A contract cutting company builds its own machines for its workshops. It needs an enclosed glass scriber: a machine that draws straight break lines on flat glass, in two directions at right angles. An operator loads one sheet at a time by hand, and the machine finds the sheet's printed marks before it cuts. Lots are small and sizes change several times a shift, so changeover has to be quick and clean. The work throws off fine splinters, which must reach neither hands nor electronics. Opening any guard has to take the drive torque off.

The company is a sheet-metal and light machining shop. Its everyday machining centre travels 500 mm; longer work goes to a larger and dearer machine. There is no money for moulds. The machine is moved between rooms on its own wheels, then levelled. Control devices must be the standard 22 mm type that the company stocks.

| Need | Target or limit |
|---|---|
| Yearly volume | 40 |
| Sheets | 170 to 500 mm square, 0.5 to 3 mm thick, scribed right to the edges |
| Load on the work surface | 5 kg |
| Scribing force | 5 to 28 N, set for each job |
| Speed, scribing and spacing | 300 mm/s |
| Change from one line direction to the other | 5 s |
| Line position relative to the marks | within 0.1 mm |
| Floor bay, covers shut, screen in place | 1.8 m wide, 1.6 m deep |
| Doorway, screen taken off | 1.3 m wide, 2.1 m high |
| Mass | 800 kg |
| Operator leaning on the front edge | 500 N |
| Supply | single-phase 200 V, 2 kW; air at 0.5 MPa |
| Built cost | 45,000 dollars |

**Design reasoning**

**What moves, and what stands still**

The sheet is 500 square and needs lines both ways. I can move a bridge over a fixed sheet, or move the sheet under a fixed bridge. The bridge's beam and two columns weigh about 60 kg in steel. A table with its turning drive and a 5 kg load comes to about 40 kg. So the bridge stands still, the table travels front to back (Y) and turns, and the head runs left to right (X). Turning the table also means that every line is cut along X, with one head.

The wheel reaches 280 mm each side of centre, and Y travels 600 mm, so the whole sheet is covered with some run-off. The table is 520 square and its rounded corners sweep a radius of 359. The columns leave 770 between them, so it turns there freely. At the ends of Y it would hit the sill or the tail cover. A body long enough to turn anywhere would be 140 mm deeper and use up nearly all of the 1.6 m bay. I keep the depth at 1,240 and let the table turn only in a middle zone of 460 mm. Two zone sensors and a square sensor tie the two axes together through the safety relay.

Granite would make a good bed, but the cost aim rules it out. I use a 24 mm steel plate, ground on both faces, on six pads. Each pad gets a picked shim, so the welded frame doesn't warp the plate. To save cost, X and Y run on ball screws and profile rails, not linear motors.

**Forces on the axes**

Reaching 300 mm/s in 0.1 s is 3 m/s².

- Y's slide needs 40 kg x 3 = 120 N, and its turning screw and motor about as much again. A 1.27 N m motor on a 10 mm lead gives 1.27 x 2π x 0.9 / 0.01 = 718 N. The turning drive fills the saddle's middle, so the screw lies 95 mm to one side. That makes 11 N m of yaw, or about 54 N across guide blocks 210 apart.
- X moves about 5 kg, so 15 N, plus the screw's own inertia and the wheel's drag. A 0.64 N m motor on a 20 mm lead gives 181 N.
- The table's two plates weigh about 20 kg, and with 5 kg of load the inertia is about 1.1 kg m². Reaching 90 degrees/s in 0.2 s takes 9 N m, before the motor's own inertia. The 50 to 1 strain wave reducer is rated at 25 N m, and its crossed roller bearing carries the table.
- Z lifts little, and its 0.16 N m motor on a 2 mm lead could push 450 N. I limit it to 200 N to spare the head. A brake holds it without power.

The beam is a 100 x 140 box with 10 mm walls. At 28 N over the 850 mm between column centres it bends by less than 0.001 mm. Its height comes from the two rails, 98 apart, with the screw between them.

**Pressing a wheel on glass that isn't flat**

If Z set the force by position, any waviness of the sheet would change it. A spring would have to be reset for each job. I put a separate slide with 4 mm of stroke below Z, and press it with a 10 mm bore air cylinder. At 0.05 to 0.35 MPa the piston gives 3.9 to 27.5 N, and the slide's weight adds 1.1 N. The computer sets the pressure.

The wheel trails its swivel axis by 0.5 mm, so it follows the line. Its hardened O1 holder is held by a magnet and pulls out by hand. A sloping flat seats on a cross pin, which takes the load and sets the direction.

**Holding the sheet, and the splinters**

Four pins locate the sheet's front left corner. Ninety-four suction holes lie on nested L-shaped channels. Three channels are always on, for the 170 mm sheet, and five hand needle screws open the rest. Five more valves and their wiring would save the operator up to six turns a screw, but cost more. The vacuum reaches the table through a rotary union, so no hose is twisted at each turn.

In a plain grid of 60 mm the smallest sheet covers nine holes, which at 0.06 MPa pull only 1.4 N. At 3 mm thick it weighs 2.1 N, and Y's 3 m/s² pushes it with 0.65 N. It then needs a friction of 0.65 / (2.1 + 1.4) = 0.19, and may slip. So the three open channels have a hole every 10 mm. That puts 39 holes under this sheet, which pull 6.0 N, and a friction of 0.08 is enough.

The top plate lifts off for cleaning: eight screws, with two threads to jack it up. Trays lie under the sheet's edges, bellows cover the Y ways, and collars stand round the bed's cable openings.

**Made in this shop**

Frame and hood are sawn steel tube, welded. Covers are 1.5 mm sheet, laser-cut and in part folded. The guard is stock 30 mm slotted aluminium with 5 mm acrylic panes, so the fixings of panes, switches and doors sit on nuts in its slots. The two rounded console ends are printed in PA12, because 40 pairs a year won't pay for a mould. Saddle, blocks and carriage are milled 6061.

The Y rails stand on ground steel bars 900 long, each located by two dowels 780 apart. Holes drilled in jigs can't match over that length, so the second dowel stands in a slot with 1 mm of room each way. Those bars, the 700 mm bars of X, the beam, the bed and the table's two 520 mm plates exceed 500 mm and go to the large machine; the short blocks stay on the everyday one.

**Guards and wiring**

Doors, hood lids and a light curtain each have an input on the safety relay and take the torque off all four drives. The stop button also drops the contactor. Encoders stay on the 24 V supply, so position survives a stop. Cables to the saddle and the head run in two drag chains. The electrical panel faces the rear cover, under its own roof.

**Putting it together**

Frame first, then air panel, floor, electrics and console. Next come the bed, the Y axis and the turning drive, which is built on a bench, then table, bridge and head. Guard, hood and covers close it. Service is through two side lids on gas springs and the screwed lower covers.

**Check against the brief**

- Sheet size and reach: met, 280 mm each side in X and at least 271 in Y, where 250 is needed. Thickness: met at 3 mm. At 0.5 mm the wheel, set 0.15 under the surface, clears the pins by only 0.05 mm as it runs off, so this needs testing, once the tolerances of glass, pins and table are added up and the pins lowered to suit.
- Load of 5 kg: the drives meet it, as worked above. The reducer's bearing is still to be checked for an off-centre load.
- Force: 5.0 to 28.6 N by calculation; cylinder friction to be tested.
- Speed: met on motor thrust for both axes, and at 1,800 rpm on Y and 900 on X, where the motors' ratings give about 3,000.
- Change of direction: met, about 4 s. Lifting and lowering take 0.8 s, the turn 1.2 s, and Y moves about 2 s.
- Changeover: not shown to be quick. It takes up to five screws of six turns, and two cameras slid by hand, still to be timed.
- Line position: two cameras find the marks, and the table turns and shifts to suit. The 0.1 mm is to be tested.
- Bay: met, 1.63 m wide with the screen at its widest, and 1.43 m deep from console to mains cord. Opened lids reach about 0.83 m each side of centre, so service needs more room.
- Doorway: missed with only the screen off, about 1.42 m over its arm. With the arm off too it's 1.16 m over side box and lid handle, 1.83 m high; the buyer has still to be asked.
- Mass: budgeted at 620 kg, with the sum of the pieces nearer 690 kg. Met either way, to be weighed.
- Leaning: the front beam sees about 10 MPa and a console bracket under 50 MPa. The sheet between the brackets, the printed ends and the pulled-out keyboard tray are to be tested.
- Power: the ratings of motors, supplies, computer and pump add up to 1.74 kW before losses; the draw is to be measured. Air: met, regulated to 0.45 MPa.
- Guards: doors and lids are switched; the screwed covers and panes aren't, and need a tool. The brief says any guard, so these must get switches unless the buyer exempts them. An inner flap opens by hand, but is reached only past a switched door or lid. The stops, and how well splinters stay in, are to be tested.
- Controls and moving: met, with buttons, joysticks and panel switches in 22 mm holes, and four 250 kg castors beside the levelling feet.
- Cost: not costed; parts and hours have to be priced against the 45,000 dollars before release. Plate bed, ball screws, stock profile, printed ends and hand-set vacuum serve it.

A slip would spoil the 0.1 mm, so before release comes a slip test, with the smallest sheet and the heaviest. The wheel's drag isn't in the sum for the suction holes, and has to be measured and added. The heaviest sheet, 1.9 kg over all 94 holes, needs a friction of 5.6 / (18.4 + 14.4) = 0.17. If either sheet slips, it gets gentler moves.

Weak spots still open: the swivel's bearings have end play that closes only under load, and need a preload or a sum of what it costs the line. Powder coat is thin on the covers' cut edges, which must be rounded first.

design.py (build123d, millimetres) builds the pieces and their assembly, and ends with product, the parts list, where each made piece names the folder of its shop programs. Its other words: bodies: what moves as one, the first standing still; joins: how the copies of a body hold; joints: a tree, each at 0 in the pose drawn; stops: copies that meet at the end of a range; loops: pins that close a linkage; couples: gears, screws, belts and cables; cables: drawn only; order: each copy with the way it comes from, and how far; show: about six seconds of the product at work; slings: cloth or cord fast to two bodies; carries: the load of its use; yearly: how many are made in a year; spec: the ratings, loads, sizes and flows of such a product; drives: what moves each axis; tools: tool points with their payload; unit: two parts of one bought reducer or screw; tolerances: datums, sizes and fits that matter, by piece. Part 1 of 6:

FILE: design.py
"""Enclosed glass scriber for sheets to 500 mm square: a table on Y and theta under a bridge that carries X, Z and the load slide."""
import math
from collections import defaultdict
from contextlib import contextmanager

from build123d import *


X, Y, Z = Vector(1, 0, 0), Vector(0, 1, 0), Vector(0, 0, 1)
UP, DOWN = (Align.CENTER, Align.CENTER, Align.MIN), (Align.CENTER, Align.CENTER, Align.MAX)
SIDES = (-1, 1)
PRESS = 0.006  # interference of a pressed bearing ring: k5

# ISO metric screws and their holes
PITCH = {2: 0.4, 3: 0.5, 4: 0.7, 5: 0.8, 6: 1, 8: 1.25, 10: 1.5, 12: 1.75, 16: 2}
CLEAR = {2: 2.4, 3: 3.4, 4: 4.5, 5: 5.5, 6: 6.6, 8: 9, 10: 11, 12: 13.5, 16: 17.5}
COARSE = {4: 4.8, 5: 5.8}  # ISO 273 coarse, for long rows of screws
SINK = {3: 6.5, 4: 7.8, 5: 9.5, 6: 11}
CAP_HEAD = {2: (3.8, 1.5), 3: (5.5, 2.5), 4: (7, 3), 5: (8.5, 4), 6: (10, 5), 8: (13, 6), 10: (16, 8), 12: (18, 10)}  # diameter, key
BUTTON_HEAD = {3: (5.7, 1.65, 2), 4: (7.6, 2.2, 2.5), 5: (9.5, 2.75, 3)}  # diameter, height, key
DRILL_POINT = 0.3  # its length, in diameters
CLINCH_HOLE = 5.4  # for a self-clinching nut M4
DOWEL, DOWEL_PROUD, SLIP = (4, 16), 6, 0.03  # ISO 2338: pressed into the base, a slip fit in what it locates
DOWEL_SUNK = DOWEL[1] - DOWEL_PROUD
DOWEL_GRIP = 0.01  # a through hole in which a dowel hangs is reamed so much under size
DOWEL_FLOAT = 1  # room each way along a dowel's slot
GROMMET = {8: (5.5, 10), 20: (15, 23), 30: (24, 33)}  # snap bushings, by hole: bore, head

# Body: the guard's front is y = 0
HALF_W, TOP, DECK = 525, 1830, 815
DEPTH = 1240
SHEET, BRACKET_T, PANE = 1.5, 2, 5

# Welded frame
TUBE, TUBE_WALL, TUBE_R = 60, 4, 8
LEG_X, LEG_Y, FRAME_Z = 480, (70, DEPTH - 30), (92, 645)
MID_Y, FRAME_OUT = sum(LEG_Y) / 2, LEG_X + TUBE / 2
TUBE_Z = (FRAME_Z[0] + TUBE / 2, FRAME_Z[1] - TUBE / 2)
LEG_HOLES_Z, CROSS_HOLES_X, SIDE_HOLES_Y, FLOOR_HOLES_Y = (200, 540), (-300, 0, 300), (-480, 0, 480), (-400, 400)
PAD, PAD_X, PAD_Y = (96, 80, 20), 460, (200, 660, 1120)
SIDE_BEAM, END_BEAM, BAND_WALL, BAND_R = (50, 150), 50, 5, 7.5
BEAM_IN, BAND_Z = HALF_W - SIDE_BEAM[0], DECK - SIDE_BEAM[1]
FOOT_PLATE, FOOT_PLATE_X, FOOT_AT, CASTOR_AT, CASTOR_HOLES = (110, 300, 12), 455, (-30, 0), (0, 100), 70
FOOT_Z, FOOT_INSET = FRAME_Z[0] - FOOT_PLATE[2], 120
FLOOR, FLOOR_Z, BEARER, BEARER_WALL, BEARERS_Y = (990, 1060, 2), FRAME_Z[0] + TUBE, (20, 40), 2, (-240, 0, 240)

# Cabinet
PANEL_Y, PANEL_Z, PANEL_RETURN, PANEL_RIMS = 15, (90, 663), 85, (22, 45)
HOOK_X, HOOK_Y, HOOK, HOOK_TOOTH = 400, 48, (24, 3), (5, 3)  # the front panel's top rim hangs on two hooks
PULL, PULL_CUT, PULL_X, PULL_Z, PULL_STUDS = (122, 46), (98, 36), 260, 589, 110
WINDOW, WINDOW_AT, WINDOW_T = (238, 64), (-158, 243), 3
REAR_SEAM_Z, TAIL_TOP, TAIL_SCREW_Z, TAIL_RIM, TAIL_RIM_SCREW = 768, 900, 790, 24, 15
FAN, FAN_HOLES, FAN_AT = 92, 82.5, (-390, 470)
INLET_X, INLET_Z, SHUT_OFF_X = 400, {"air": 210, "mains": 300, "switch": 520}, 230
BOND_X, BOND_Y, BOND_Z, BED_BOND = 360, 930, 410, (345, 945)  # earth studs
HOOD_BOND_X, HOOD_BOND_Z, TAIL_BOND_Y, RIDGE_BOND_X, LID_BOND_X = 400, 960, 1150, 25, 110

# Console and keyboard tray
CONSOLE_Z, CONSOLE_SLOPE, POD_PLATE, POD_IN, POD_FRONT, POD_WALL, BRIDGE_FRONT = 683, 12, 3, 305, -86, 4, -62
POD_NOSE = (145, 68)  # half axes of the pod's rounded end
POD_SCREWS, POD_WAY = [(x, z) for x in (325, 455) for z in (702, 740)], (390, 721)
BRIDGE_SCREWS_X, START_AT, JOYSTICK_AT = (-200, 0, 200), (250, -32), (340, -48)
LEFT_BUTTONS, RIGHT_BUTTON, STOP_AT = [(-470, -34), (-434, -42), (-398, -48)], (424, -46), (472, -35)
BUTTON_HOLE, STOP_COLLAR = 22.3, (54, 1.5, 6)  # IEC 60947-5-1, 22 mm
STRAP_X, STRAP_Z, STRAP_SEAT = -445, 755, 6  # socket for a wrist strap
LEDGE_BRACKETS_X, LEDGE_BRACKET_T = (-280, -140, 0, 140, 280), 4
TRAY_HALF, TRAY_Y, TRAY_LIP, TRAY_SIDE, TRAY_TRAVEL = 275, (-82, 125), (604, 38), 32, 140
SLIDE, SLIDE_Y, SLIDE_Z, SLIDE_HOLES, CHEEK_Z, CHEEK_T = (200, 26, 12), 30, 701, (-70, 50), (684, 730), 4
CHEEK_X, SLIDE_FLOOR = TRAY_HALF + SLIDE[2], 4.5
APRON_Z = DECK - END_BEAM
POCKET_BACK, POCKET_Z, POCKET_WAY = 134, (676, APRON_Z - SHEET), (108, 739)  # the keyboard's pocket is open only to the front
APRON_HALF, APRON_SCREWS, APRON_WAYS_X, APRON_WAY_Z = BEAM_IN - 2, 800, {"left": -452, "duct": -400, "chain": -322, "right": 452}, 710

# Bed and bridge
BED_HALF, BED_Y, BED_T, BED_BOLT_X, SHIM = 470, (140, 1185), 24, 445, (50, 50, 1)
BED_Z = BAND_Z + SHIM[2] + BED_T
BED_WAYS, BED_WAY, BED_WAY_R, COLLAR_H, COLLAR_WALL = [(-410, 930), (0, 1125), (410, 930)], 60, 15, 15, 2.5
CULLET_X, CULLET_RIM, CULLET_SCREWS = (193, 210.5, 298), 25, [(255, y) for y in (-450, 0, 450)]  # across a tray: ledge, inner wall, outer wall
BEAM_Y, BEAM_Z, BEAM_SECTION, BEAM_WALL, BEAM_R, GRIND = 760, 985, (100, 140), 10, 12, 0.5
BEAM_TOP, BEAM_BOTTOM = BEAM_Z + BEAM_SECTION[1] / 2, BEAM_Z - BEAM_SECTION[1] / 2
COLUMN, COLUMN_X, COLUMN_Y, COLUMN_BOLTS, COLUMN_DOWELS = (80, 100), 425, 810, (26, 64), 50
COLUMN_SEAT = (8 + SLIP, 15)  # width and depth, for a dowel ISO 2338 8 x 24

# Profile rails: rail width, height, hole pitch, screw, hole, counterbore, its depth; block top, gap, width, length, steel length, hole pitches, thread depth
GUIDE = {20: dict(w=20, h=17.5, pitch=60, m=5, hole=6, head=9.5, sink=8.5, top=30, gap=4.6, bw=44, bl=77.5, steel=50.5, holes=(36, 32), deep=6),
         15: dict(w=15, h=15, pitch=60, m=4, hole=4.5, head=7.5, sink=5.3, top=28, gap=4.3, bw=34, bl=61.4, steel=39.4, holes=(26, 26), deep=5),
         9: dict(w=9, h=6.5, pitch=20, m=3, hole=3.5, head=6, sink=3.5, top=10, gap=2, bw=20, bl=29, steel=19, holes=(10, 15), deep=3)}
DATUM_PROUD, RISER_SHELF = 3.5, 6  # the master rail's datum pins, and the strip of riser that they stand in
RISER_SEAT = (DOWEL[0] + SLIP, DOWEL_PROUD + 1)  # width and depth, for a dowel of the base

# Ball screw drive of X and Y: z runs along the screw from its fixed shoulder, y away from the base
SCREW_D, SCREW_H, SLIDE_H = 20, 32, 57.5
NUT_D, NUT_L, NUT_FLANGE, NUT_PCD = 36, 50, (58, 44, 10), 47
NUT_BLOCK, NUT_BLOCK_HOLES = (62, 49.5, 40), (51, 20)
END_BLOCK, END_BOLTS, END_DOWELS, BOLT_SEAT, FIXED_Z, FLOAT_Z = (58, 54), 43, 26, 36, (-16, 5), (-5, 13)
END_SEAT = (DOWEL[0] + SLIP, DOWEL_PROUD + 0.5)  # width and depth, for a dowel of the base
CAP, CAP_HOLES, BUFFER = (36, 43, 5), (18, 34), (36, 24, 10)
MOTOR_PLATE, MOTOR_BOLTS, MOTOR_FACE = (90, 63, 15), 72, -86
SERVO_60, SERVO_40 = dict(flange=60, pilot=50, pcd=70, m=5, shaft=14, reach=30), dict(flange=40, pilot=30, pcd=46, m=4, shaft=8, reach=25)
FIXED_BEARING, FLOAT_BEARING = (12, 28, 8), (10, 26, 8)  # 7001A and 6000
CAP_GAP = 0.5  # a fixed pair stands so far out of its block, and its cap bears on the outer rings alone
CIRCLIP_GROOVE = (9.6, 1.1)  # DIN 471
NUT_START = FIXED_Z[1] + BUFFER[2]

# Y axis
TABLE_Y, Y_RANGE, Y_LEAD = 410, (-100, 500), 10
Y_RAIL, Y_RAIL_X, Y_RAIL_Y, Y_RISER_W, Y_BLOCKS = 900, 165, 610, 30, 105
Y_SCREW_X, Y_SHOULDER = 95, 1010
Y_THREAD = Y_RANGE[1] - Y_RANGE[0] + NUT_L + 2 * NUT_START
Y_NUT = NUT_START + Y_RANGE[1]
Y_NUT_BLOCK = Y_SHOULDER - Y_NUT - NUT_L + NUT_BLOCK[2] / 2 - TABLE_Y
SADDLE, SADDLE_Z, SADDLE_WAY = (380, 300, 20), BED_Z + SLIDE_H, (-102, 0)
SADDLE_TOP = SADDLE_Z + SADDLE[2]
BELLOWS_W, BELLOWS_H, BELLOWS_FOLDS, BELLOWS_SCREWS, BELLOWS_TAB, BELLOWS_SCREW_Z = 440, 22, 20, 200, 10, 800
TURN_ZONE, ZONE_SENSOR_X = (-5, 455), -50  # the part of Y in which the table's corners clear sill and tail cover, with 15 to stop in
STAND_W, STAND_WEB, STAND_HOLES = 28, -12, [(-7.5, -27), (7.5, -27)]
CHAIN, CHAIN_PITCH, CHAIN_END, CHAIN_HOLES = (50, 20), 25, 37.5, 24
Y_CHAIN_X, Y_CHAIN_Y, Y_CHAIN_END_Y, CHAIN_ARM_T, CHAIN_ARM_HOLES = -330, 230, 60, 3, [(-170, -20), (-170, 20)]
Y_CHAIN = (780, TABLE_Y + Y_CHAIN_END_Y - Y_CHAIN_Y, SADDLE_TOP + CHAIN_ARM_T - BED_Z)  # from the fixed link: to the bend, to the moving link, and up to it

# Theta drive and table: z is measured from the reducer's seat
THETA_Z, THETA_RANGE, THETA_RATIO = 806, (-5, 95), 50
HOUSING_D, HOUSING_FLANGE, HOUSING_PCD, HOUSING_END = 100, (140, 8), 122, -67
REDUCER_D, REDUCER_PCD, OUTPUT_D, OUTPUT_Z, OUTPUT_PCD, INPUT_D, INPUT_Z, INPUT_PCD, REDUCER_BORE = 74, 84, 62, 19, 46, 34, -31.5, 27.5, 21
STATOR_D, STATOR_Z, ROTOR_BORE, TAIL_BEARING, TAIL_Z = 70, -49, 40, (40, 52, 7), -64
COVER_H, COVER_FLOOR, COVER_PCD, LEAD_WAY, READ_HEAD_HOLES, LINER = 15, 4, 86, (-30, 0), [(29, -8), (29, 8)], (18, 1, 98)
COVER_Z, COVER_WAYS = HOUSING_END - COVER_H, [LEAD_WAY, (24, 18)]  # holes for the motor's and the encoder's lead
COVER_BORE, COVER_PILOT = 74, 2
UNION_Z, UNION_TURN, UNION_PORT_Z, TETHER_PCD, TETHER_T = COVER_Z - 2, 205, -14, 40, 0.8  # the rotary union hangs under the cover
EXTENSION = OUTPUT_Z + 2 - UNION_Z
HUB_TOP, HUB_SKIRT_Z, HUB_RECESS, HUB_PCD, HUB_DOWELS = 31, -6, 30, 124, 90
TABLE, TABLE_R, BACKING_T, TABLE_T, TABLE_SCREWS, SUCTION_D, SUCTION_PITCH, SUCTION_ROWS, CHANNEL = 520, 20, 10, 18, 240, 1.8, 60, 8, (9, 4)
SUCTION = [(k - (SUCTION_ROWS - 1) / 2) * SUCTION_PITCH for k in range(SUCTION_ROWS)]
# Vacuum zones: nested L-shaped channels about the datum corner. The first three, for a sheet 170 square, are always on; each further one has a needle screw
OPEN_ZONES, MANIFOLD_Y, ZONE_Y = 3, -238, -224
ZONES_X = SUCTION[OPEN_ZONES:]
CLOSE_PITCH = 10  # along the open channels, since the smallest sheet covers only nine holes of the grid
SUCTION_HOLES = sorted({(x, y) for x in SUCTION for y in SUCTION}
                       | {p for s in SUCTION[:OPEN_ZONES] for t in range(int(SUCTION[0]), int(s) + 1, CLOSE_PITCH) for p in ((s, t), (t, s))})
CHANNELS = [[(0, 0), (0, MANIFOLD_Y)], [(SUCTION[0], MANIFOLD_Y), (SUCTION[-1], MANIFOLD_Y)]]
CHANNELS += [[(s, ZONE_Y if s in ZONES_X else MANIFOLD_Y), (s, s)] for s in SUCTION] + [[(SUCTION[0], s), (s, s)] for s in SUCTION[1:]]
NEEDLE_Z, NEEDLE_THREAD, NEEDLE_ROOM, NEEDLE_LIFT, ZONE_PORT, ZONE_PASSAGE = 10, 20, (5, 26), 6, 2.8, (3.2, 39)
NEEDLE_OUT, NEEDLE_SHUT = (360 * travel / PITCH[6] for travel in (NEEDLE_LIFT - NEEDLE_THREAD, NEEDLE_LIFT))
NEEDLE_SEAT = NEEDLE_ROOM[1] + DRILL_POINT * (NEEDLE_ROOM[0] - ZONE_PASSAGE[0])  # where the passage leaves the tap drill's cone
TABLE_TOP = THETA_Z + HUB_TOP + BACKING_T + TABLE_T
GLASS, PIN_D, PIN_PROUD = (500, 1.1), 6, 0.3  # the wheel clears the locating pins as it runs off a sheet of 0.5 or more
TABLE_RIM = (GLASS[0] + PIN_D) / 2
LOCATING_PINS = [(x, -TABLE_RIM) for x in (-220, -120, 180)] + [(-TABLE_RIM, -140)]
JACK_HOLES, FLAG_R, FLAG, FLAG_DROP = [(s * TABLE_RIM, s * 120) for s in SIDES], 110, (6, 30), 12
FLAGS = [(0, FLAG_R), (FLAG_R, 0)]  # the table's two dowels: one stands over the square sensor at 0 degrees, the other at 90
FLAG_LINE = (Vector(FLAGS[1]) - Vector(FLAGS[0])).normalized()
FLAG_SEAT = (FLAG[0] + SLIP, FLAG[1] - FLAG_DROP - BACKING_T + 1)  # width and depth in the table

# X axis
HEAD_X, X_HALF, X_LEAD = 270, 280, 20
X_RAIL, X_RAIL_Z, X_RISER_W, X_BLOCKS = 700, 49, 22, 38
X_RANGE = (-X_HALF - HEAD_X, X_HALF - HEAD_X)
X_THREAD = 2 * X_HALF + NUT_L + 2 * NUT_START
X_NUT = NUT_START + X_HALF + HEAD_X
X_SHOULDER = HEAD_X - X_NUT - NUT_L + NUT_BLOCK[2] / 2
TROUGH_X, TROUGH_Y, TROUGH_H, TROUGH_SCREWS_X, X_CHAIN_X, X_CHAIN_Y = (-262, 410), (772, 850), 72, (-200, 75, 350), -245, 800
JUNCTION_X, JUNCTION_H, JUNCTION_SCREWS_X, BEAM_TOP_SCREW_Y = (-412, -270), 70, (-390, -290), 837

# Head: x across, y up from the beam's middle, z forward from the carriage's back
CARRIAGE, CARRIAGE_CHANNEL = (140, 140, 24), (38, 12)
Z_RANGE, Z_LEAD, Z_RAIL, Z_RAIL_X, Z_BLOCKS = (-21, 9), 2, 100, 38, (-10, 22)
Z_AXIS, Z_SHOULDER, Z_THREAD, Z_NUT, Z_NUT_PCD, Z_BLOCK, Z_BLOCK_SCREWS = 23, 16, 62, -13, 21, (35, 21), 28
Z_NUT_HOLES = [(Z_NUT_PCD / 2 * math.cos(math.radians(a)), Z_NUT_PCD / 2 * math.sin(math.radians(a))) for a in (30, 150, 210, 330)]
Z_NUT_H, Z_MOTOR_T, Z_MOTOR_DOWELS, Z_SENSOR, CHAIN_POST_X, CHAIN_POST_H = 12, 10, (16, 6), (-62, 47), 60, 67.5
X_CHAIN = (625, HEAD_X + CHAIN_POST_X - X_CHAIN_X, Z_MOTOR_T + CHAIN_POST_H - SHEET)
SENSOR, SENSOR_FACE = (28, 12, 7), 8  # its face, 10 across, lies so far from its screw, and stands 1 from what it sees
STAND_H = SLIDE_H - SENSOR[2] - 1
Z_BEARING, SWIVEL_BEARING, Z_NUT_D, MAGNET = (6, 17, 6), (4, 9, 4), 14, (4, 2)  # 706A and 684
Z_LIP, Z_LIP_D, Z_CAP_T, Z_COLLAR_L, Z_BLOCK_SCREW_H, Z_BLOCK_PLAY = 6, 14, 5, 6, 5, 0.1
Z_BEARING_H = Z_LIP + 2 * Z_BEARING[2] - CAP_GAP
SWIVEL_H, SWIVEL_STEM, SWIVEL_RELIEF, RETAINER_HOLES = 2 * SWIVEL_BEARING[2], SWIVEL_BEARING[0] - 0.01, 7.6, 18  # f5 in H7: no ring is pressed
Z_PLATE_T, Z_PLATE_Y, Z_PLATE_Z = 10, (-77, 37), CARRIAGE[2] + GUIDE[9]["top"]
Z_LOW_STOPS, Z_TOP_STOPS = [(s * 15.5, Z_NUT + Z_RANGE[0] - 3) for s in SIDES], [(s * 26, Z_PLATE_Y[1] + Z_RANGE[1] + 4) for s in SIDES]  # dowels of 6 and 8
WHEEL, WHEEL_EDGE, WHEEL_LIFT, TRAIL = (2.5, 0.65, 0.8), 125, 20, 0.5
TIP = TABLE_TOP + GLASS[1] + WHEEL_LIFT - BEAM_Z
LOAD_RAIL, LOAD_RAIL_Y, LOAD_BLOCK_Y, LOAD_STROKE = 55, -47, TIP + 45, 4
HEAD_BLOCK, HEAD_BLOCK_Y, HEAD_BLOCK_Z = (26, 44, 20), TIP + 21, Z_PLATE_Z + Z_PLATE_T + GUIDE[9]["top"]
WHEEL_Z = HEAD_BLOCK_Z + HEAD_BLOCK[2] / 2
CYLINDER, CYLINDER_Y, CYLINDER_SCREWS, CYLINDER_SCREW_Y = (24, 36, 16), -5, 17, 24
FLOAT_JOINT, ROD_THREAD, STEM_THREAD = (12, 18), 6, (2, 4.5)
ROD_END = HEAD_BLOCK_Y + HEAD_BLOCK[1] + FLOAT_JOINT[1] - ROD_THREAD - CYLINDER_Y
SPACER_T = WHEEL_Z - CYLINDER[2] / 2 - Z_PLATE_Z - Z_PLATE_T
HOLDER, HOLDER_Z, HOLDER_SLOT, JOINT_D, JOINT_Z, CROSS_PIN = (5, 15), 0.4, (0.68, 3), 12, 6, (-2.5, 12)  # above the wheel's tip
CROSS_PIN_D, SPOT_FACE, FLAT_SLOPE, MAGNET_GAP = 2, (3, 2), 20, 0.3  # the holder's sloping flat seats on the cross pin, short of the magnet
HOLDER_FLAT = Plane((CROSS_PIN[0], 0, CROSS_PIN[1]), x_dir=Z.rotate(Axis.Y, FLAT_SLOPE), z_dir=-X.rotate(Axis.Y, FLAT_SLOPE)).offset(-CROSS_PIN_D / 2)
HOLDER_TOP = HOLDER_Z + HOLDER[1]
SOCKET_TOP = HOLDER_TOP + MAGNET_GAP
HOLDER_PROFILE = [(0, HOLDER_Z), (HOLDER[0] - 0.03, HOLDER_Z), (HOLDER[0] - 0.03, HOLDER_TOP - 0.3), (HOLDER[0] - 0.6, HOLDER_TOP), (0, HOLDER_TOP)]
SLEEVE_D, SLEEVE_BORES, SLEEVE_Z = 7, (HOLDER[0] + 0.1, HOLDER[0] - 0.1), (0.6, HOLDER_Z + HOLDER_SLOT[1], JOINT_Z - 0.2)  # clear of the slot's cheeks, tight above them

# Cameras
CAMERA_X = (-240, 220)
CAMERA_RAIL_Y, CAMERA_REACH, CAMERA_HOLDER, CAMERA_SCREWS, IONISER_X = 585, 35, (56, 12), 36, 113
LENS_D, LENS_FLAT, LENS_BARREL, LENS_KNOBS_Z = 30, 14, 36, (20, 54)
ARM, ARM_X, ARM_HOLES_Y = (30, 20), 445, (785, 835)
DUCT_X, DUCT_Y, DUCT_TOP, DUCT_SCREWS_Y, DUCT_UNITS_Y = (-432, -372), (90, 740), 880, (260, 440, 600), (180, 350)

# Hood
HOOD_Y, HOOD_TOP, HOOD_POST, HOOD_IN, HEADER_H, RIDGE = (520, 1070), 1478, (60, 40), 462, 100, (100, 40)
HOOD_WALL, HOOD_R, HEADER_WALL, GUARD_TIES_Z = 5, 7.5, 3, (1000, 1420)
HOOD_MID, HOOD_SPAN, HOOD_BACK = sum(HOOD_Y) / 2, HOOD_Y[1] - HOOD_Y[0] - HOOD_POST[1], HOOD_Y[1] + HOOD_POST[1] / 2
HOOD_X = HOOD_IN + HOOD_POST[0] / 2
HOOD_FOOT, HOOD_FOOT_HOLES, PLUG_T = (110, 8), (40, 72), 2
POST_SCREW_X, POST_SCREWS_Z = 478, (930, 1120, 1420)
LID_HINGE_X, LID_HINGES_Y, LID_HALF, LID_BOTTOM, LID_OPEN = 51.5, (-170, 170), HOOD_SPAN / 2 - 3, DECK + HOOD_FOOT[1] + 3, 69
LID_TOP, LID_GRIP, LID_GRIP_Z = HOOD_TOP + SHEET, (150, 20), 846
LID_HANDLE_Z, LID_RIM = 885, 35
DOUBLER, LID_SWITCH, LID_SWITCH_HOLES, LID_SWITCH_X, LID_MAGNET_X, LID_SWITCH_Z = (234, 66, 4), (26, 36, 13), 22, 474, 513, 1000
STRUT_FOOT, STRUT_HEAD, STRUT_Y = (POST_SCREW_X, 1200), (172, 1410), HOOD_SPAN / 2 - 23
LID_BOSS = LID_HALF - SHEET - DOUBLER[2] - STRUT_Y - 5
SHIELD_HALF, SHIELD_IN, SHIELD_GAP_Z = 494, 458, 905
FLAP_X, FLAP_Z, FLAP_HINGES_X = (-446, -120), (1190, 1316), (-418, -148)
FLAP_MID, FLAP_STOP_Z, FLAP_MAGNET, FLAP_MAGNET_Z, FLAP_GRIP, FLAP_GRIP_Z = sum(FLAP_X) / 2, (-14, 20), (6, 3), 10, 22, 36  # above the flap's lower edge
SHELF_X, SHELF_Z, SHELF_SCREWS_X, LAMP_X, LAMP_Y = (-40, 240), 1313, (-10, 210), (15, 172), -47

# Guard: 30 mm profile with slot 6
PROFILE, GUARD_D, RAIL_R, SILL_H, CORE, CORE_BORE, CAP_PLUG = 30, 500, 20, 60, 5.8, 4.2, (9.2, 8)
SLOT = [(3.1, 15), (3.1, 12), (8.5, 12), (8.5, 10.2), (4.1, CORE)]
POST_X, POST_Y, RAIL_Z = HALF_W - PROFILE / 2, (PROFILE / 2, GUARD_D - PROFILE / 2), TOP - PROFILE / 2
OPEN_X, OPEN_TOP, SIDE_SPAN = HALF_W - PROFILE, TOP - PROFILE, GUARD_D - 2 * PROFILE
SILL_BOLTS_X, LOW_RAIL_BOLTS = (-400, -200, 200, 400), (-120, 120)
CLIP, CLIP_HOLE, SIDE_CLIPS_Z, REAR_CLIPS_Z, GUSSET, GUSSET_HOLE = (20, 4), 13, (1095, 1599), (1494, 1644), (40, 18, 4), 24
DOOR_X, DOOR_Z, DOOR_HINGE_X, DOOR_HINGES_Z, HINGE_OPEN = (2, 492), (878, 1797), 493.5, (935, 1311, 1740), 100
HINGE, SMALL_HINGE = dict(length=48, leaf=24, r=3.5, holes=(28, 33), m=5), dict(length=28, leaf=16, r=2.5, holes=(16, 23), m=3)
HANDLE_X, HANDLE_Z, HANDLE, HANDLE_D, HANDLE_R = 57, 1306, (100, 36), 10, 15
CATCH_X, CATCH_HOLES, CATCH_H = 64, 90, 18
CURTAIN, CURTAIN_Z, CURTAIN_HOLES = (28, 770), 1263, 734

# Side box, tower and monitor
BOX, BOX_Z, BOX_BACK_T, BOX_SCREWS, BOX_FACE_X = (72, 110, 478), 1057, 3, 320, -560
BOX_FACE_Z = {"switches": (1255, 1209, 1163), "blank": (1118,), "gauge": (1051,), "button": (994,)}
BOX_TAB, BOX_WAY = (-16, 80), (-43, 40)
TOWER_Z, TOWER_OUT, BUNDLE_WAY, VIDEO_WAY_X = 1526, (28, 20), (120, 745), 190
VIDEO_WAY, VIDEO_D = 25, 12  # passes an HDMI plug of 20 x 11
MONITOR, MONITOR_Z, MONITOR_YAW, MONITOR_AT, MONITOR_SWING, VESA = (357, 279, 45), 1364, -16, (252, -22), 30, 75
MONITOR_RAIL, MONITOR_RAIL_Z, SWIVEL_AT, ARM_BASE_HOLES = (55, 8), 1374, (600, 241), (80, 30)

# Electrics and air: width, height, depth, and where each stands
E_PANEL, E_PANEL_Y, AIR_PANEL_X, AIR_PANEL_Y, PANEL_T = (660, 537), 960, (-330, 30), LEG_Y[0] + TUBE / 2, 3
REAR_TUBE_Y, E_ROOF_Z, E_FOOT, E_FOOT_SCREW = LEG_Y[1] - TUBE / 2, 582, 32, 20  # the electrical panel faces the rear cover, under a roof of its own
UNITS = {"Servo amplifier": (40, 150, 135), "Theta amplifier": (40, 120, 100), "Supply 24 V": (55, 125, 110), "Supply 48 V": (85, 125, 125), "Safety relay": (45, 100, 115),
         "Contactor": (45, 80, 90), "Noise filter": (60, 110, 45), "Breaker": (36, 85, 70), "Terminal row": (120, 45, 40), "Inlet terminals": (40, 55, 45), "Computer": (330, 400, 170),
         "Solenoid valve": (30, 85, 32), "Load regulator": (50, 60, 50), "Vacuum filter": (34, 70, 26), "Lamp supply": (50, 64, 62)}
ON_E_PANEL = {"Servo amplifier": [(280, 440), (220, 440), (160, 440)], "Theta amplifier": [(100, 440)], "Supply 48 V": [(145, 250)], "Supply 24 V": [(35, 250)], "Safety relay": [(-40, 440)],
              "Contactor": [(-55, 250)], "Noise filter": [(-135, 250)], "Breaker": [(-210, 250)], "Inlet terminals": [(-290, 250)], "Terminal row": [(265, 250)]}  # seen from the rear
EAR, EARTH_AT, COMPUTER_AT, PUMP_AT, PUMP_HOLES = 8, (-290, 185), (200, -120), (-250, 0), (110, 150)
REGULATORS_X, REGULATOR_Z, REGULATOR_EARS, LOAD_REGULATOR_AT, VALVE_AT, AIR_WAY = (-158, -56), 242, (60, 30), (-266, 232), (-56, 440), (-158, 440)
BOARD, BOARD_HOLES, BOARD_AT, STANDOFF_H = (120, 70, 1.6), [(x, y) for x in (-55, 0, 55) for y in (-30, 30)], (-200, 440), 10
TERMINALS = {name: (x, y) for y, row in ((-28, ("supply", "computer", "lamps", "fan")), (28, ("load valve", "vacuum valve", "tower", "ioniser"))) for x, name in zip((-40, -20, 20, 40), row)}


# ---------------------------------------------------------------- features

def at(origin, z=Z, x=None):
    """A place: its origin, and where its z and x point."""
    return Plane(Vector(origin), x_dir=x or (X if abs(Vector(z).X) < 0.5 else None), z_dir=z).location


def spot(place, point):
    return (place * Pos(Vector(point))).position


def grid(a, b, z=0, centres=((0, 0),)):
    """The corners of a rectangle a x b about each centre; a pair, if a or b is 0."""
    return [(cx + x, cy + y, z) for cx, cy in centres for x in sorted({-a / 2, a / 2}) for y in sorted({-b / 2, b / 2})]


def bolt_circle(pcd, count, z=0, start=0):
    return [tuple((X * pcd / 2).rotate(Axis.Z, start + 360 * k / count) + Z * z) for k in range(count)]


def block(x, y, z, mode=Mode.ADD):
    """A box: each size is a width about 0, or from and to."""
    spans = [sorted(s) if isinstance(s, tuple) else (-s / 2, s / 2) for s in (x, y, z)]
    with Locations(tuple(sum(s) / 2 for s in spans)):
        Box(*(b - a for a, b in spans), mode=mode)


def bosses(points, way, d, height):
    with Locations(*[at(p, way) for p in points]):
        Cylinder(d / 2, height, align=UP)


def disc(d, z0, z1, mode=Mode.ADD):
    with Locations((0, 0, z0)):
        Cylinder(d / 2, z1 - z0, align=UP, mode=mode)


def holes(points, way, d, depth):
    """Holes into a face that looks along way."""
    with Locations(*[at(p, way) for p in points]):
        Cylinder(d / 2, depth, align=DOWN, mode=Mode.SUBTRACT)


def tapped(points, way, m, depth):
    """Blind threads, drilled three pitches deeper."""
    holes(points, way, m, depth)
    holes(points, way, m - PITCH[m], depth + 3 * PITCH[m])


def drilled(points, way, d, depth):
    """Blind holes, drilled or reamed in a jig, that end in the drill's point."""
    holes(points, way, d, depth)
    with Locations(*[at(Vector(p) - way * depth, -way) for p in points]):
        Cone(d / 2, 0, DRILL_POINT * d, align=UP, mode=Mode.SUBTRACT)


def reamed(points, way, d, depth):
    """Blind dowel holes made on the mill, drilled 1 deeper."""
    holes(points, way, d, depth)
    drilled(points, way, round(d - 0.2, 1), depth + 1)


def dowel_slot(point, way, width, depth, along=X):
    """Takes the second dowel of a pair: a slip fit across their line, and room along it for the scatter of their distance."""
    with BuildSketch(Plane(at(point, way, along))) as slot:
        SlotCenterToCenter(2 * DOWEL_FLOAT, width)
    extrude(slot.sketch, -depth, mode=Mode.SUBTRACT)


def counterbored(points, way, m, through, sink, series=CLEAR):
    holes(points, way, series[m], through)
    holes(points, way, SINK[m], sink)


def rect(w, h, r=0, centres=((0, 0),), plane=Plane.XY):
    with BuildSketch(plane) as sketch:
        with Locations(*[c[:2] for c in centres]):
            RectangleRounded(w, h, r) if r else Rectangle(w, h)
    return sketch.sketch


def outline(points, plane=Plane.XY):
    """A polygon, counter-clockwise or not; a third number rounds that corner."""
    turn = sum(a[0] * b[1] - b[0] * a[1] for a, b in zip(points, [*points[1:], points[0]]))
    with BuildSketch(plane) as sketch:
        Polygon(*[p[:2] for p in (points if turn > 0 else points[::-1])], align=None)
        for p in points:
            if len(p) > 2:
                fillet(sketch.vertices().sort_by_distance((p[0], p[1], 0))[0], p[2])
    return sketch.sketch


def hexagon(across, z):
    with BuildSketch(Plane.XY.offset(z)) as sketch:
        RegularPolygon(across / 2, 6, major_radius=False)
    return sketch.sketch


def turned(profile):
    """Revolves (diameter, z) corners about z."""
    revolve(outline([(d / 2, z) for d, z in profile], Plane.XZ), Axis.Z)


def lead_in(point, way, d, size=0.5):
    with Locations(at(point, way)):
        Cone(d / 2, d / 2 + size, size, align=DOWN, mode=Mode.SUBTRACT)


def box_tube(w, h, wall, r, length, plane):
    extrude(rect(w, h, r, plane=plane), length / 2, both=True)
    extrude(rect(w - 2 * wall, h - 2 * wall, r - wall, plane=plane), length / 2, both=True, mode=Mode.SUBTRACT)


def strip(points, t, plane):
    """The section of a folded sheet: the metal lies left of the line, inside radius t."""
    line = [Vector(*p) for p in points]
    normals = [Z.cross(b - a).normalized() for a, b in zip(line, line[1:])]
    near, far = [], []
    for p, a, b in zip(line, [normals[0], *normals], [*normals, normals[-1]]):
        q, turn = p + (a + b) * t / (1 + a.dot(b)), a.cross(b).Z
        radii = ((), ()) if abs(turn) < 1e-6 else ((2 * t,), (t,)) if turn > 0 else ((t,), (2 * t,))
        near.append((p.X, p.Y, *radii[0]))
        far.append((q.X, q.Y, *radii[1]))
    return outline(near + far[::-1], plane)


def flange(a, b, out, up, t, height):
    """A square flange off the edge a to b of a flat's outer face: it stands 2 t further out, and height high."""
    section = strip([(-t, 0), (2 * t, 0), (2 * t, height)], t, Plane(a, x_dir=out, z_dir=out.cross(up)))
    extrude(section, (Vector(b) - Vector(a)).length, dir=(Vector(b) - Vector(a)).normalized())


def profile_section(slots, height=PROFILE, round_corner=False):
    """Corners of a guard profile. slots: (face, offset) with faces 0 top, 1 left, 2 bottom, 3 right; the round corner is top left."""
    points = []
    for face in range(4):
        half, reach = (PROFILE / 2, height / 2) if face % 2 == 0 else (height / 2, PROFILE / 2)
        run = [(half, reach)]
        if round_corner and face == 1:
            run = [(half - RAIL_R + RAIL_R * math.cos(a), reach - RAIL_R + RAIL_R * math.sin(a)) for a in [math.pi * k / 24 for k in range(13)]]
        for offset in sorted((o for f, o in slots if f == face), reverse=True):
            run += [(offset + u, v + reach - PROFILE / 2) for u, v in SLOT + [(-u, v) for u, v in SLOT[::-1]]]
        for _ in range(face):
            run = [(-v, u) for u, v in run]
        points += run
    return points


POST_SECTION = profile_section([(0, 0), (1, 0), (2, 0), (3, 0)])
RAIL_SECTION = profile_section([(2, 0), (3, 0)], round_corner=True)
SILL_SECTION = profile_section([(0, 0), (2, 0), (3, -PROFILE / 2), (3, PROFILE / 2)], SILL_H)
SILL_VOID = [(-12, -9), (3, -9), (9, -4), (12, -4), (12, 4), (9, 4), (3, 9), (-12, 9)]


def rail_holes(size, length):
    count = int((length - 10) // GUIDE[size]["pitch"]) + 1
    return [(k - (count - 1) / 2) * GUIDE[size]["pitch"] for k in range(count)]


def drive_bolts(thread):
    """Where a screw drive's fixed block, floating block and motor plate are bolted to its base."""
    rows = [(END_BOLTS, sum(FIXED_Z) / 2), (END_BOLTS, thread + sum(FLOAT_Z) / 2), (MOTOR_BOLTS, MOTOR_FACE + MOTOR_PLATE[2] / 2)]
    return [(s * span / 2, -SCREW_H, z) for span, z in rows for s in SIDES]


def drive_dowels(thread):
    """Two dowels under each of the three."""
    return [(math.copysign(END_DOWELS / 2, x), y, z) for x, y, z in drive_bolts(thread)]


def base_dowels(risers, length, drive, thread):
    """All the dowels in an axis's base: two under each riser, and those of its screw drive."""
    return [spot(place, p) for place in risers for p in riser_dowels(length)] + [spot(drive, p) for p in drive_dowels(thread)]


def pedestal_dowels(z):
    return grid(END_DOWELS, 0, sum(z) / 2, [(0, -SCREW_H)])


def riser_dowels(length):
    return grid(length - 120, 0)


def datum_pins(size, length):
    """Five pins on a riser's top, which the side of the master rail is pushed against."""
    return [(k * (length - 60) / 4, -(GUIDE[size]["w"] + DOWEL[0]) / 2, SLIDE_H - GUIDE[size]["top"]) for k in range(-2, 3)]


def drive_sensors(thread):
    """Limit, home and limit sensors, which see the nut block pass."""
    return [(24, -SCREW_H, z) for z in (30, 65, thread - 30)]


def ear_holes(unit, centre=(0, 0), z=0):
    return grid(0, UNITS[unit][1] + 2 * EAR, z, [centre])


def hinge_holes(hinge, leaf, z=0):
    """Screws of the fixed (-1) or moving (1) leaf."""
    return grid(hinge["holes"][0], 0, z, [(0, leaf * hinge["holes"][1] / 2)])


def strut_length(angle):
    pivot = Vector(LID_HINGE_X, LID_TOP + HINGE["r"])
    return (pivot + (Vector(STRUT_HEAD) - pivot).rotate(Axis.Z, angle) - Vector(STRUT_FOOT)).length


def on_console(x, y):
    """A place on the console's sloping top, measured from the deck."""
    return Pos(x, y, (y + POD_PLATE) * math.tan(math.radians(CONSOLE_SLOPE))) * Rot(CONSOLE_SLOPE, 0, 0)


def on_pod_nose(x, z):
    """A place on a pod's rounded end, measured from the deck."""
    (a, b), side = POD_NOSE, math.copysign(1, x)
    u = (abs(x) - HALF_W + a) / a
    v = math.sqrt(1 - u * u)
    return at((x, POD_FRONT + b * (1 - v), z - DECK), Vector(side * u / a, -v / b).normalized(), Z)


Y_DRIVE = at((Y_SCREW_X, Y_SHOULDER, BED_Z + SCREW_H), -Y, X)
X_DRIVE = at((X_SHOULDER, BEAM_Y - SCREW_H, BEAM_Z), X, Z)
HEAD = at((HEAD_X, BEAM_Y - SLIDE_H, BEAM_Z), -Y, X)
THETA = Pos(0, TABLE_Y, THETA_Z)
COLUMNS = [(s * COLUMN_X, COLUMN_Y) for s in SIDES]
E_FACE = at((0, E_PANEL_Y + PANEL_T, 0), Y, -X)
UNION = THETA * Pos(0, 0, UNION_Z) * Rot(0, 0, UNION_TURN)
TETHER_HOLES = bolt_circle(TETHER_PCD, 2, COVER_Z, UNION_TURN + 90)
STRAP_SOCKET = on_pod_nose(STRAP_X, STRAP_Z)
SHUT_OFF = at((SHUT_OFF_X, DEPTH + SHEET, INLET_Z["air"]), Y, -X)
Y_RISERS = [at((s * Y_RAIL_X, Y_RAIL_Y, BED_Z), Z, Y) for s in SIDES]
X_RISERS = [at((0, BEAM_Y, BEAM_Z + s * X_RAIL_Z), -Y, X) for s in SIDES]
BED_DOWELS = [p - Z * BED_Z for p in base_dowels(Y_RISERS, Y_RAIL, Y_DRIVE, Y_THREAD)]
BEAM_DOWELS = [p - (0, BEAM_Y, BEAM_Z) for p in base_dowels(X_RISERS, X_RAIL, X_DRIVE, X_THREAD)]
BEAM_SEATS = [(x, y - BEAM_Y, BEAM_BOTTOM - BEAM_Z) for x, y in COLUMNS]  # for the dowel in each column's top
CARRIAGE_DOWELS = grid(Z_MOTOR_DOWELS[0], 0, Z_MOTOR_DOWELS[1], [(0, CARRIAGE[1] / 2)])
# On the bed's top and on the saddle's
CULLET_TRAYS = [Pos(0, sum(BED_Y) / 2) * Rot(0, 0, 90 - 90 * s) for s in SIDES]
ZONE_STANDS = [Pos(ZONE_SENSOR_X, TABLE_Y + end + s * SADDLE[1] / 2) * Rot(0, 0, 90 + 90 * s) for s, end in zip(SIDES, TURN_ZONE)]
SQUARE_STAND = Pos(0, FLAG_R - SENSOR_FACE) * Rot(0, 0, 90)
TABLE_HOLES = [p[:2] for p in grid(2 * TABLE_SCREWS, 2 * TABLE_SCREWS) + grid(2 * TABLE_RIM, 0) + grid(0, 2 * TABLE_RIM)]
Y_BLOCK_CENTRES = [(i * Y_RAIL_X, j * Y_BLOCKS) for i in SIDES for j in SIDES]
X_BLOCK_CENTRES = [(i * X_BLOCKS, j * X_RAIL_Z) for j in SIDES for i in SIDES]
Z_BLOCK_CENTRES = [(s * Z_RAIL_X, y) for s in SIDES for y in Z_BLOCKS]
NUT_HOLES = bolt_circle(NUT_PCD, 4, 0, 45) + bolt_circle(NUT_PCD, 2)  # DIN 69051 flange
# Self-clinching nuts, on the far face of each sheet
E_FOOT_NUTS = [(x, E_PANEL_Y - E_FOOT_SCREW - MID_Y, 0) for x in CROSS_HOLES_X]
FLOOR_NUTS = ear_holes("Computer", COMPUTER_AT) + grid(*PUMP_HOLES, 0, [PUMP_AT]) + E_FOOT_NUTS
E_PANEL_NUTS = [p for name, centres in ON_E_PANEL.items() for c in centres for p in ear_holes(name, c)]
AIR_PANEL_NUTS = grid(REGULATOR_EARS[0], 0, 0, [(x, REGULATOR_Z + REGULATOR_EARS[1]) for x in REGULATORS_X])
AIR_PANEL_NUTS += ear_holes("Solenoid valve", VALVE_AT) + ear_holes("Load regulator", LOAD_REGULATOR_AT)
REAR_COVER_NUTS = grid(REGULATOR_EARS[0], 0, INLET_Z["air"] + REGULATOR_EARS[1], [(SHUT_OFF_X, 0)])
DUCT_UNITS = {name: ((DUCT_X[1] - DUCT_X[0]) / 2 + 5, y) for name, y in zip(("Solenoid valve", "Vacuum filter"), DUCT_UNITS_Y)}
DUCT_NUTS = [p for name, c in DUCT_UNITS.items() for p in ear_holes(name, c, DUCT_TOP - BED_Z - BRACKET_T)]
CHAIN_ARM_NUTS = grid(CHAIN_HOLES, 0, 0, [(Y_CHAIN_X, Y_CHAIN_END_Y)])
CHAIN_POST_REACH = X_CHAIN_Y - (BEAM_Y - SLIDE_H - Z_AXIS)
CHAIN_POST_NUTS = grid(0, CHAIN_HOLES, CHAIN_POST_H - BRACKET_T, [(0, CHAIN_POST_REACH)])
ON_SHELF = [Pos(x, LAMP_Y) * Rot(0, 0, 90) for x in LAMP_X]
SHELF_NUTS = [spot(place, p) for place in ON_SHELF for p in ear_holes("Lamp supply", z=-BRACKET_T)]
WALL_NUTS = [(x, 0, TAIL_TOP + TAIL_RIM_SCREW - DECK) for x in CROSS_HOLES_X]
SIDE_PANE_Z, REAR_PANE_Z = (DECK + PROFILE, OPEN_TOP), (HOOD_TOP + 1, OPEN_TOP)
# Pane clips: where each stands on the edge of its opening, and the way into the opening
SIDE_CLIPS = [((s * SIDE_SPAN / 2, z - sum(SIDE_PANE_Z) / 2), -s * X) for s in SIDES for z in SIDE_CLIPS_Z] + [((0, s * (SIDE_PANE_Z[1] - SIDE_PANE_Z[0]) / 2), -s * Y) for s in SIDES]
REAR_CLIPS = [((s * OPEN_X, z - sum(REAR_PANE_Z) / 2), -s * X) for s in SIDES for z in REAR_CLIPS_Z] + [((0, (REAR_PANE_Z[1] - REAR_PANE_Z[0]) / 2), -Y)]
ROOF_CLIPS = [((s * OPEN_X, 0), -s * X) for s in SIDES] + [((0, s * SIDE_SPAN / 2), -s * Y) for s in SIDES]


# ---------------------------------------------------------------- frame and cabinet

def make_leg():
    with BuildPart() as leg:
        box_tube(TUBE, TUBE, TUBE_WALL, TUBE_R, FRAME_Z[1] - FRAME_Z[0], Plane.XY)
        holes([(TUBE / 2, 0, z - sum(FRAME_Z) / 2) for z in LEG_HOLES_Z], X, 4, TUBE_WALL)
    return leg.part


def make_cross_tube():
    with BuildPart() as tube:
        box_tube(TUBE, TUBE, TUBE_WALL, TUBE_R, 2 * LEG_X - TUBE, Plane.YZ)
        holes([(x, TUBE / 2, 0) for x in CROSS_HOLES_X], Y, 4, TUBE_WALL)
    return tube.part


def make_side_tube():
    with BuildPart() as tube:
        box_tube(TUBE, TUBE, TUBE_WALL, TUBE_R, LEG_Y[1] - LEG_Y[0] - TUBE, Plane.XZ)
        holes([(TUBE / 2, y, 0) for y in SIDE_HOLES_Y], X, 4, TUBE_WALL)
        holes([(0, y, TUBE / 2) for y in FLOOR_HOLES_Y], Z, 4, TUBE_WALL)
    return tube.part


def make_floor_bearer():
    with BuildPart() as tube:
        box_tube(*BEARER, BEARER_WALL, 2 * BEARER_WALL, 2 * LEG_X - TUBE, Plane.YZ)
    return tube.part

def side_beam(side):
    top = SIDE_BEAM[1] / 2
    middle = side * (HALF_W - SIDE_BEAM[0] / 2)
    with BuildPart() as beam:
        box_tube(*SIDE_BEAM, BAND_WALL, BAND_R, DEPTH, Plane.XZ)
        holes([(side * POST_X - middle, GUARD_D / 2 + y - DEPTH / 2, top) for y in LOW_RAIL_BOLTS], Z, 5, BAND_WALL)
        holes([(side * HOOD_X - middle, y - way * h - DEPTH / 2, top) for y, way in zip(HOOD_Y, SIDES) for h in HOOD_FOOT_HOLES], Z, 5, BAND_WALL)
        if side < 0:
            holes([(SIDE_BEAM[0] / 2, BUNDLE_WAY[0] - DEPTH / 2, BUNDLE_WAY[1] - DECK + top)], X, 30, SIDE_BEAM[0])
    return beam.part


def make_left_beam():
    return side_beam(-1)


def make_right_beam():
    return side_beam(1)


def make_front_beam():
    with BuildPart() as beam:
        box_tube(END_BEAM, END_BEAM, BAND_WALL, BAND_R, 2 * BEAM_IN, Plane.YZ)
        holes([(x, (PROFILE - END_BEAM) / 2, END_BEAM / 2) for x in SILL_BOLTS_X], Z, 5, BAND_WALL)
        holes([(x, -5, -END_BEAM / 2) for x in BRIDGE_SCREWS_X], -Z, 5, BAND_WALL)
        for span in (BELLOWS_SCREWS, APRON_SCREWS):
            holes(grid(span, 0, BELLOWS_SCREW_Z - DECK + END_BEAM / 2, [(0, END_BEAM / 2)]), Y, 4, BAND_WALL)
    return beam.part


def make_rear_beam():
    with BuildPart() as beam:
        box_tube(END_BEAM, END_BEAM, BAND_WALL, BAND_R, 2 * BEAM_IN, Plane.YZ)
        holes([(x, END_BEAM / 2, TAIL_SCREW_Z - DECK + END_BEAM / 2) for x in CROSS_HOLES_X], Y, 5, BAND_WALL)
        holes(grid(BELLOWS_SCREWS, 0, BELLOWS_SCREW_Z - DECK + END_BEAM / 2, [(0, -END_BEAM / 2)]), -Y, 4, BAND_WALL)
    return beam.part


def make_foot_plate():
    w, length, t = FOOT_PLATE
    with BuildPart() as plate:
        extrude(rect(w, length, 6), t / 2, both=True)
        holes([(*FOOT_AT, t / 2)], Z, CLEAR[16], t)
        holes(grid(CASTOR_HOLES, CASTOR_HOLES, t / 2, [CASTOR_AT]), Z, 8, t)
    return plate.part


def make_bed_pad():
    with BuildPart() as pad:
        extrude(rect(*PAD[:2], 5), PAD[2])
        holes([(BED_BOLT_X - PAD_X, 0, PAD[2])], Z, 12, PAD[2])
    return pad.part


def make_pod_plate():
    with BuildPart() as plate:
        block((CHEEK_X + CHEEK_T, HALF_W), POD_PLATE, (BAND_Z - DECK, 0))
        holes([(x, POD_PLATE / 2, z - DECK) for x, z in POD_SCREWS], Y, CLEAR[5], POD_PLATE)
        holes([(POD_WAY[0], POD_PLATE / 2, POD_WAY[1] - DECK)], Y, 30, POD_PLATE)
    return plate.part


def make_tray_cheek():
    """A side wall of the keyboard's pocket; it hangs from the front beam and carries a slide."""
    nose, tab = SLIDE_Y - SLIDE[0] / 2, END_BEAM - BAND_R
    corners = [(nose, CHEEK_Z[0], 3), (-POD_PLATE, CHEEK_Z[0]), (-POD_PLATE, POCKET_Z[0]), (POCKET_BACK, POCKET_Z[0]), (POCKET_BACK, POCKET_Z[1]),
               (tab, POCKET_Z[1]), (tab, APRON_Z), (-POD_PLATE, APRON_Z), (-POD_PLATE, CHEEK_Z[1]), (nose, CHEEK_Z[1], 3)]
    with BuildPart() as cheek:
        extrude(outline([(y - SLIDE_Y, z - SLIDE_Z, *r) for y, z, *r in corners]), CHEEK_T / 2, both=True)
        holes([(x, 0, CHEEK_T / 2) for x in SLIDE_HOLES], Z, CLEAR[4], CHEEK_T)
        holes([(POCKET_WAY[0] - SLIDE_Y, POCKET_WAY[1] - SLIDE_Z, CHEEK_T / 2)], Z, 30, CHEEK_T)
    return cheek.part


def make_keyboard_pocket():
    """Floor and back wall between the cheeks."""
    with BuildPart() as pocket:
        extrude(strip([(-POD_PLATE, 0), (POCKET_BACK, 0), (POCKET_BACK, POCKET_Z[1] - POCKET_Z[0])], SHEET, Plane.YZ), CHEEK_X, both=True)
    return pocket.part


def make_front_apron():
    """Roofs the keyboard's pocket, and closes the work room between the front beam and the bed."""
    wall, screw = BED_Y[0] - 1 - SHEET, BELLOWS_SCREW_Z - APRON_Z
    with BuildPart() as apron:
        extrude(strip([(END_BEAM, screw + 7), (END_BEAM, -SHEET), (wall, -SHEET), (wall, BED_Z - 15 - APRON_Z)], SHEET, Plane.YZ), APRON_HALF, both=True)
        for span in (BELLOWS_SCREWS, APRON_SCREWS):
            holes(grid(span, 0, screw, [(0, END_BEAM)]), -Y, CLEAR[5], SHEET)
        holes([(x, wall, APRON_WAY_Z - APRON_Z) for x in APRON_WAYS_X.values()], -Y, 30, SHEET)
    return apron.part


def make_ledge_bracket():
    """Stands out from the front beam, under the console's sloping top."""
    root, tip = [(y, on_console(0, y).position.Z - SHEET / math.cos(math.radians(CONSOLE_SLOPE))) for y in (-POD_PLATE - 1, BRIDGE_FRONT + 5)]
    with BuildPart() as bracket:
        extrude(outline([(0, BAND_R - END_BEAM), (0, -BAND_R), root, tip, (tip[0], tip[1] - 10)]), LEDGE_BRACKET_T / 2, both=True)
    return bracket.part


def make_panel_hook():
    (length, t), (tooth, rise), seat = HOOK, HOOK_TOOTH, PANEL_Z[1] - SHEET - FRAME_Z[1]
    with BuildPart() as hook:
        extrude(outline([(0, 0), (length, 0), (length, seat, 3), (tooth, seat), (tooth, seat + rise, 1), (0, seat + rise, 1)]), t / 2, both=True)
    return hook.part


def make_floor_pan():
    t = FLOOR[2]
    with BuildPart() as pan:
        extrude(rect(*FLOOR[:2], 5), t)
        holes([(s * LEG_X, y, t) for s in SIDES for y in FLOOR_HOLES_Y], Z, CLEAR[5], t)
        holes(FLOOR_NUTS, -Z, CLINCH_HOLE, t)
    return pan.part


def make_electrical_panel():
    """Its foot stands on the floor pan, and its roof reaches back to the upper cross tube."""
    foot, back = FLOOR_Z + FLOOR[2] + PANEL_T, REAR_TUBE_Y - E_PANEL_Y - PANEL_T
    with BuildPart() as panel:
        extrude(strip([(foot, -E_FOOT), (foot, 0), (E_ROOF_Z, 0), (E_ROOF_Z, back), (TUBE_Z[1] + 15, back)], PANEL_T, Plane.YZ), E_PANEL[0] / 2, both=True)
        holes([(x, TUBE_Z[1], back) for x in CROSS_HOLES_X], -Z, CLEAR[5], PANEL_T)
        holes([(x, foot, -E_FOOT_SCREW) for x in CROSS_HOLES_X], Y, CLEAR[5], PANEL_T)
        holes(E_PANEL_NUTS, -Z, CLINCH_HOLE, PANEL_T)
        holes([EARTH_AT], -Z, CLEAR[5], PANEL_T)
        holes([Vector(BOARD_AT) + p for p in BOARD_HOLES], -Z, 3, PANEL_T)
    return panel.part


def make_air_panel():
    with BuildPart() as panel:
        extrude(rect(AIR_PANEL_X[1] - AIR_PANEL_X[0], E_PANEL[1], 5, [(sum(AIR_PANEL_X) / 2, sum(TUBE_Z) / 2)]), PANEL_T)
        holes([(x, z, PANEL_T) for x in CROSS_HOLES_X[:2] for z in TUBE_Z], Z, CLEAR[5], PANEL_T)
        holes(AIR_PANEL_NUTS, -Z, CLINCH_HOLE, PANEL_T)
        holes([(*AIR_WAY, PANEL_T)], Z, 30, PANEL_T)
    return panel.part


def make_front_panel():
    half, back = FRAME_OUT + SHEET, PANEL_RETURN - PANEL_Y
    low, high = PANEL_Z[0] + 2 * SHEET, PANEL_Z[1] - 2 * SHEET
    with BuildPart() as panel:
        extrude(strip([(-half, back), (-half, 0), (half, 0), (half, back)], SHEET, Plane.XY.offset(low)), high - low)
        for s, z, reach, rim in zip(SIDES, (low, high), (half - 5, BEAM_IN - 5), PANEL_RIMS):  # stiffening rims
            flange((-reach, 0, z), (reach, 0, z), s * Z, Y, SHEET, rim)
        slots = [(s * HOOK_X, HOOK_Y + HOOK_TOOTH[0] / 2 - PANEL_Y) for s in SIDES]
        extrude(rect(HOOK[1] + 7, HOOK_TOOTH[0] + 1, 1, slots, Plane.XY.offset(PANEL_Z[1])), -SHEET, mode=Mode.SUBTRACT)
        extrude(rect(*WINDOW, 12, [WINDOW_AT], Plane.XZ), -SHEET, mode=Mode.SUBTRACT)
        extrude(rect(*PULL_CUT, 2, [(s * PULL_X, PULL_Z) for s in SIDES], Plane.XZ), -SHEET, mode=Mode.SUBTRACT)
        holes(grid(PULL_STUDS, 0, PULL_Z, [(s * PULL_X, 0) for s in SIDES]), -Y, CLEAR[3], SHEET)
        for s in SIDES:
            holes([(s * half, LEG_Y[0] - PANEL_Y, z) for z in LEG_HOLES_Z], s * X, CLEAR[5], SHEET)
    return panel.part


def make_window():
    with BuildPart() as pane:
        extrude(rect(WINDOW[0] + 30, WINDOW[1] + 30, 8), WINDOW_T)
    return pane.part


def make_side_cover():
    with BuildPart() as cover:
        block(SHEET, (PANEL_RETURN + 2 - MID_Y, DEPTH - MID_Y), PANEL_Z)
        holes([(SHEET / 2, y, z) for y in SIDE_HOLES_Y for z in TUBE_Z], X, CLEAR[5], SHEET)
        extrude(rect(90, 6, 2, [(y, 220 + 16 * k) for y in (-330, -220) for k in range(6)], Plane.YZ), SHEET, both=True, mode=Mode.SUBTRACT)
    return cover.part


def make_rear_cover():
    half = [(FRAME_OUT + SHEET, PANEL_Z[0]), (FRAME_OUT + SHEET, BAND_Z), (HALF_W, BAND_Z), (HALF_W, REAR_SEAM_Z)]
    with BuildPart() as cover:
        extrude(outline(half + [(-x, z) for x, z in half[::-1]], Plane.XZ), -SHEET)
        holes([(s * LEG_X, 0, z) for s in SIDES for z in LEG_HOLES_Z], -Y, CLEAR[5], SHEET)
        holes([(INLET_X, 0, z) for z in INLET_Z.values()], -Y, BUTTON_HOLE, SHEET)
        holes(REAR_COVER_NUTS, -Y, CLINCH_HOLE, SHEET)
        holes([(x, 0, z) for x, z, _ in grid(FAN_HOLES, FAN_HOLES, 0, [FAN_AT])], -Y, CLEAR[4], SHEET)
        extrude(rect(66, 5, 2, [(FAN_AT[0], FAN_AT[1] + 9 * k) for k in range(-4, 5)], Plane.XZ), -SHEET, mode=Mode.SUBTRACT)
    return cover.part


def make_tail_cover():
    half, front = HALF_W - 2 * SHEET, HOOD_BACK + 2 * SHEET - DEPTH
    with BuildPart() as cover:
        extrude(strip([(SHEET, REAR_SEAM_Z + 1 - TAIL_TOP), (SHEET, 0), (front, 0), (front, TAIL_RIM)], SHEET, Plane.YZ), half, both=True)
        for s in SIDES:
            flange((s * half, front + 4, 0), (s * half, -3, 0), s * X, -Z, SHEET, TAIL_TOP - DECK - 1)
        holes([(x, SHEET, TAIL_SCREW_Z - TAIL_TOP) for x in CROSS_HOLES_X], Y, CLEAR[6], SHEET)
        holes([(x, front, TAIL_RIM_SCREW) for x in CROSS_HOLES_X], Y, CLEAR[5], SHEET)
    return cover.part


# ---------------------------------------------------------------- console

def pod_body(inset):
    """A console end, or with an inset the room in it, which is open at the back."""
    nose = (HALF_W - POD_NOSE[0], POD_FRONT + POD_NOSE[1])
    with BuildPart() as body:
        with BuildSketch(Plane.XY.offset(CONSOLE_Z - DECK + inset)) as plan:
            with BuildLine():
                arc = EllipticalCenterArc(nose, POD_NOSE[0] - inset, POD_NOSE[1] - inset, start_angle=270, arc_size=90)
                Polyline(arc @ 1, (HALF_W - inset, -POD_PLATE), (POD_IN + inset, -POD_PLATE), (POD_IN + inset, POD_FRONT + inset), arc @ 0)
            make_face()
            fillet(plan.vertices().sort_by_distance((POD_IN, POD_FRONT, 0))[0], 16 - inset)
        extrude(amount=DECK - CONSOLE_Z + 5)
        split(bisect_by=Plane(on_console(0, 0)).offset(-inset), keep=Keep.BOTTOM)
        if not inset:
            fillet([e for e in body.faces().sort_by(Axis.Z)[-1].edges() if e.center().Y < -POD_PLATE - 1], 5)
    return body.part
